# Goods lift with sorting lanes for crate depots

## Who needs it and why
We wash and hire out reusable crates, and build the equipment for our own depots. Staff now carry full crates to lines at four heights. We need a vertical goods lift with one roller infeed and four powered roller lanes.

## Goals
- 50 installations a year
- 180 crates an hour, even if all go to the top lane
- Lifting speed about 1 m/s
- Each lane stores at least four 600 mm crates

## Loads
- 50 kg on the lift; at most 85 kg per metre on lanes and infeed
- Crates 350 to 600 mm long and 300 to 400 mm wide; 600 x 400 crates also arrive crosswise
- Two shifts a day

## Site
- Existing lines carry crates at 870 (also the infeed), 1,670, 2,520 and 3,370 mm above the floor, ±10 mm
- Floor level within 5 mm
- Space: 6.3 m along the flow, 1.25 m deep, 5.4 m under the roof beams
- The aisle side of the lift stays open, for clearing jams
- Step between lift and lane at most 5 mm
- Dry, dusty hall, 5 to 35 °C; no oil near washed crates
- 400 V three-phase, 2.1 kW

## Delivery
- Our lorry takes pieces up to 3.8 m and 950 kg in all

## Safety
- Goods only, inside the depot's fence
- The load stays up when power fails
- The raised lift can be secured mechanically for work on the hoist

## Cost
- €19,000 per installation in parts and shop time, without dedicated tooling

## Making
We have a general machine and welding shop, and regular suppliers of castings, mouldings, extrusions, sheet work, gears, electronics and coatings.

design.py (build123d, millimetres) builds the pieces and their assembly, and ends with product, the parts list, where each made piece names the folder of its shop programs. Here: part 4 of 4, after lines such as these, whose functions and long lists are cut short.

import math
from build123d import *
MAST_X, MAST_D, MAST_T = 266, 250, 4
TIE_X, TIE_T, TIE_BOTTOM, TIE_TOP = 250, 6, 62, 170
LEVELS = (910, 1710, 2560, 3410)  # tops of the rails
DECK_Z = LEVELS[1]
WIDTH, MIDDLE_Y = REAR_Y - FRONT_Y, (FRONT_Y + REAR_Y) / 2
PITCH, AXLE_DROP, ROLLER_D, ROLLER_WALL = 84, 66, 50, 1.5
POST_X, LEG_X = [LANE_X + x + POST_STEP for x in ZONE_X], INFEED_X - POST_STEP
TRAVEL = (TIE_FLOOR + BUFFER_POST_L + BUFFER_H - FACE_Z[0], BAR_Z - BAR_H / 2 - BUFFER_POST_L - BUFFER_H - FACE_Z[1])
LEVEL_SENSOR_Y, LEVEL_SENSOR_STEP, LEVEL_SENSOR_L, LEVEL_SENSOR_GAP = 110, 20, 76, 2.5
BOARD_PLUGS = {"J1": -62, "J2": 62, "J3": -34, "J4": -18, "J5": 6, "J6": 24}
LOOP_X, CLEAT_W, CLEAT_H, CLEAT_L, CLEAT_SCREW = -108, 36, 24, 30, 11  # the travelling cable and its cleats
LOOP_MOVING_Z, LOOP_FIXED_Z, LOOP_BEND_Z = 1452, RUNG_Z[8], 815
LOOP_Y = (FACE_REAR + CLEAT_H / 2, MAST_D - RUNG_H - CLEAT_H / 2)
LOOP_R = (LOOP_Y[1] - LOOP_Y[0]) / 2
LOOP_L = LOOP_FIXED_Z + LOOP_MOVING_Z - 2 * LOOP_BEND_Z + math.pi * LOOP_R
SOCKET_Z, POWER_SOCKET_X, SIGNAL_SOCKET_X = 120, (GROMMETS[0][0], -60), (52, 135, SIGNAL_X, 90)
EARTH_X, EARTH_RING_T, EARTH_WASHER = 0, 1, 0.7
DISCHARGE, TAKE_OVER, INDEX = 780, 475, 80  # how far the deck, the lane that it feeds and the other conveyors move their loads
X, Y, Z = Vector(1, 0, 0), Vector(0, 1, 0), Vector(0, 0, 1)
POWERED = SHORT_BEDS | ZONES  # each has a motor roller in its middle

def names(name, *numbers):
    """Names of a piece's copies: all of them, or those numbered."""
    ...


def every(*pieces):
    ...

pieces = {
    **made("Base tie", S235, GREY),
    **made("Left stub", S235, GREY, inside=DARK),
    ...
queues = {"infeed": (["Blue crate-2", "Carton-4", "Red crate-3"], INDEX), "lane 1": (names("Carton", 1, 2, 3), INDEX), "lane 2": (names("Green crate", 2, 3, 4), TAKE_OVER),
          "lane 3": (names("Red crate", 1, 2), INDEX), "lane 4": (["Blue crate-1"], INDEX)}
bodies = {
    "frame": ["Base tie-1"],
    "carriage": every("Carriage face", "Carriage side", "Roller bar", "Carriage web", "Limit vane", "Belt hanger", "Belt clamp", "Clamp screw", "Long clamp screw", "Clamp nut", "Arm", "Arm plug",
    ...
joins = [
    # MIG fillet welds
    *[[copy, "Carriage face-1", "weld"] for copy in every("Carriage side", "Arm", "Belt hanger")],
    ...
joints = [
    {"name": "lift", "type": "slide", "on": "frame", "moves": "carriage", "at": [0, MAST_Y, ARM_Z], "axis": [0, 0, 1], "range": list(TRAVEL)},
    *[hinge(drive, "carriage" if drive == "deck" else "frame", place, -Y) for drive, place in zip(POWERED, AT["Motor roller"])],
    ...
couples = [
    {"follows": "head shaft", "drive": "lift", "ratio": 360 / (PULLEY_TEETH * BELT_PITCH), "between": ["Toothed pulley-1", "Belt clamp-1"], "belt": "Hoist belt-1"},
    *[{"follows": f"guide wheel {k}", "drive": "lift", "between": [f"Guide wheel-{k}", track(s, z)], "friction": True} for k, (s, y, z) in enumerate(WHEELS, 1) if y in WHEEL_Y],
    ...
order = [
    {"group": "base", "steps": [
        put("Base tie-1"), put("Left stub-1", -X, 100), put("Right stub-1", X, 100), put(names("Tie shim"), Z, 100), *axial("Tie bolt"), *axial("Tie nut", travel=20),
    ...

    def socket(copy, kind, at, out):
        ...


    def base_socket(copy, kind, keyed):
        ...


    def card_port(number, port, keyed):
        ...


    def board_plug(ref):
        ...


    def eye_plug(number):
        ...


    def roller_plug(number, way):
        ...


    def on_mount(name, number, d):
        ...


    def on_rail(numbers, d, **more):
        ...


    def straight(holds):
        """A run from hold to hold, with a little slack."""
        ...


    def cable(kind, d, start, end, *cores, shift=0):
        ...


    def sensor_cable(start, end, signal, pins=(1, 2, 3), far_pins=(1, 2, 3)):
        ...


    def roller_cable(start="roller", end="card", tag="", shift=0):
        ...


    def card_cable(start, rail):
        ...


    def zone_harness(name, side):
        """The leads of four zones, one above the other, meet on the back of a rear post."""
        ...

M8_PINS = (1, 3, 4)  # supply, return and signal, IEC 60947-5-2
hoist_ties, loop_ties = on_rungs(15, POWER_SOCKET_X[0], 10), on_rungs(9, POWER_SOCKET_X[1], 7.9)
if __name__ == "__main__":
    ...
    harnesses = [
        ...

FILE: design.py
        # The travelling cable hangs in a free loop between a cleat at mid-travel and one on the carriage
        {"name": "Carriage", "after": "Conduit screw-1",
         "ends": {"base": base_socket("Power socket-2", "M23 9", "nine-pole signal insert"), "board": board_plug("J1") | {"after": "Clamp nut-1"}},
         "holds": loop_ties | {"fixed": {"by": "Cable cleat-2", "at": [LOOP_X, LOOP_Y[1], LOOP_FIXED_Z], "along": list(-Z)},
                               "moving": {"by": "Cable cleat-1", "at": [LOOP_X, LOOP_Y[0], LOOP_MOVING_Z], "along": list(-Z), "after": "Clamp nut-1"}},
         "runs": [["base", 68.2, *straight(loop_ties), 230, [-52, 218, 2420], [-84, 215, 2460], [-116, 212, 2420], "fixed"],
                  ["fixed", round(LOOP_L) - CLEAT_L, [LOOP_X, LOOP_Y[1], LOOP_BEND_Z], [LOOP_X, sum(LOOP_Y) / 2, LOOP_BEND_Z - LOOP_R], [LOOP_X, LOOP_Y[0], LOOP_BEND_Z], "moving"],
                  ["moving", 192, [-98, 65, 1515], [-76, 48, 1562], "board"]],
         "cables": [cable("9x0.5 flex lift cable", 7.9, "base", "board", ("+24V", "brown", 2.2), ("GND", "blue", 2.2),
                          *[(net, colour, 0.01) for net, colour in zip(("RUN", "DIR", "FAULT", "CREEP", "LEVEL", "EYE_L", "EYE_R"), ("black", "white", "grey", "green", "yellow", "pink", "red"))])]},
        {"name": "Level sensors", "after": "Board screw-1",
         "ends": {"creep": socket("Level sensor-1", "lead", (0, 0, LEVEL_SENSOR_L), Z), "level": socket("Level sensor-2", "lead", (0, 0, LEVEL_SENSOR_L), Z),
                  "J3": board_plug("J3"), "J4": board_plug("J4")},
         "holds": {"mount": on_mount("Tie mount", 14, 7)},
         "runs": [["creep", 159, [-120, 95, 1660], [-70, 70, 1670], "mount", 110, [-48, 56, 1585], [-38, 38, 1590], "J3"],
                  ["level", 174, [-120, 100, 1695], [-65, 70, 1685], "mount", 150, [-46, 56, 1570], [-25, 36, 1578], "J4"]],
         "cables": [sensor_cable("creep", "J3", "CREEP"), sensor_cable("level", "J4", "LEVEL")]},
        {"name": "Deck card", "after": "Board screw-1", "ends": {"board": board_plug("J2"), "card": card_port(1, 1, "pins")},
         "runs": [["board", 98, [BOARD_PLUGS["J2"], 20, 1580], "card"]], "cables": [card_cable("board", "V_CARD")]},
        {"name": "Deck roller", "after": "@deck", "ends": {"roller": roller_plug(1, -Z), "card": card_port(1, 0, "sockets")},
         "runs": [["roller", 150, [6, -20, 1580], [20, 25, 1562], "card"]], "cables": [roller_cable()]},
        {"name": "Left eye", "after": "Board screw-1", "ends": {"eye": eye_plug(1) | {"after": "@deck"}, "board": board_plug("J5")}, "holds": on_rail((1, 2), 3.5, after="@deck"),
         "runs": [["eye", 131, "mount 1", 160, "mount 2", 150, [-25, -30, 1605], [-12, 2, 1588], [2, 25, 1590], "board"]], "cables": [sensor_cable("eye", "board", "EYE_L", M8_PINS)]},
        {"name": "Right eye", "after": "Board screw-1", "ends": {"eye": eye_plug(2) | {"after": "@deck"}, "board": board_plug("J6")}, "holds": on_rail((3, 4), 3.5, after="@deck"),
         "runs": [["eye", 131, "mount 3", 160, "mount 4", 140, [30, -30, 1605], [26, 2, 1588], [24, 25, 1590], "board"]], "cables": [sensor_cable("eye", "board", "EYE_R", M8_PINS)]},
        {"name": "Infeed roller", "after": "@infeed", "ends": {"roller": roller_plug(2, -X), "card": card_port(2, 0, "sockets")}, "holds": on_rail((5, 6), 5.6),
         "runs": [["roller", 145, "mount 5", 146, "mount 6", 150, [885, -30, 808], "card"]], "cables": [roller_cable()]},
        {"name": "Infeed supply", "after": "@infeed", "holds": {"mount": on_mount("Tie mount", 15, 9.5)} | on_rail([7], 7),
         "ends": {"card": card_port(2, 1, "pins"), "eye": eye_plug(3) | {"exit": list(-Z), "row": list(Y)}, "gap": eye_plug(4), "cabinet": {"by": "open", "at": [LEG_X, -4, 1], "out": list(Z)}},
         "runs": [["card", 435, [LEG_X - 16, 5, 795], [LEG_X - 12, 28, 740], "mount"], ["eye", 100, "mount 7"], ["gap", 260, [520, -52, 795], "mount 7"],
                  {"via": ["mount 7", 440, [765, -40, 780], [785, -22, 620], "mount", 450, "cabinet"], "cover": "ties"}],
         "cables": [card_cable("cabinet", "+24V"), sensor_cable("eye", "cabinet", "EYE", M8_PINS, (6, 7, 8)), sensor_cable("gap", "cabinet", "GAP", M8_PINS, (9, 10, 11))]},
        zone_harness("Far zones", 0), zone_harness("Near zones", 1),
        {"name": "Earth", "after": "@base",
         "ends": {"stud": {"on": "Base tie-1", "by": "ring M6", "at": [EARTH_X, MAST_D + TIE_T, SOCKET_Z], "out": list(-Z), "row": list(Y)},
                  "cabinet": {"by": "open", "at": [EARTH_X, MAST_D + 25, 1], "out": list(Z)}},
         "runs": [["stud", 115, "cabinet"]], "wires": [["PE", "stud.1", "cabinet.1", "6 mm2 green-yellow"]]},
    ]

    def rolled(distance):
        return round(math.degrees(distance / (ROLLER_D / 2)))

    def advance(*conveyors):
        """One step of their motor rollers and loads."""
        return {joint: value for where in conveyors for loads, step in [queues[where]] for joint, value in
                [(drive, rolled(step)) for drive in POWERED if drive.startswith(where)] + [(f"{where} load {k + 1}", step) for k in range(len(loads))]}

    show = [{"move": {"lift": LEVELS[0] - DECK_Z}, "seconds": 2},
            {"move": advance("infeed", "lane 1", "lane 3", "lane 4"), "seconds": 1},
            {"move": {"lift": LEVELS[3] - DECK_Z}, "seconds": 3.5},
            {"move": {"lift": 0}, "seconds": 2.7},
            {"move": {"deck": rolled(DISCHARGE - TAKE_OVER), "crate": DISCHARGE - TAKE_OVER}, "seconds": 0.75, "steady": True},
            {"move": {"deck": rolled(DISCHARGE), "crate": DISCHARGE, **advance("lane 2")}, "seconds": 1.8, "steady": True}]

    product = {
        "name": "Single-column vertical roller lift",
        "yearly": 50,
        "pieces": pieces,
        "bodies": bodies,
        "joins": joins,
        "joints": joints,
        "couples": couples,
        "stops": [{"joint": "lift", "at": TRAVEL[0], "between": ["Carriage face-1", "Buffer-1"]},
                  {"joint": "lift", "at": TRAVEL[1], "between": ["Carriage face-1", "Buffer-3"]}],
        # A motor roller: 35 W at 5600 rpm, 49:1 at 75 %, which is 88 N on the loads
        "drives": [{"joint": "lift", "by": ["Motor stator-1", "Motor rotor-1"], "rated": 1440, "peak": 2600, "speed": 998, "brake": True},
                   *[{"joint": drive, "by": [f"Roller motor-{k}", f"Motor roller-{k}"], "rated": 2.2, "peak": 4.6, "speed": 690} for k, drive in enumerate(POWERED, 1)]],
        "tools": [{"on": "Roller motor-1", "at": [0, MIDDLE_Y, DECK_Z - AXLE_DROP + ROLLER_D / 2], "payload_kg": 50}],
        "order": order,
        "harnesses": harnesses,
        "show": show,
        "stands": False,
        "mounted": every("Floor pad", "Post shoe", "Leg sole"),  # the floor anchors, like the fence, belong to the site
        "carries": [{"on": names("Roller tube", *range(3, 9)) + ["Motor roller-1"], "newtons": 490}],
        "spec": {"volts": 400, "watts": 2100, "grams": 825000},
    }
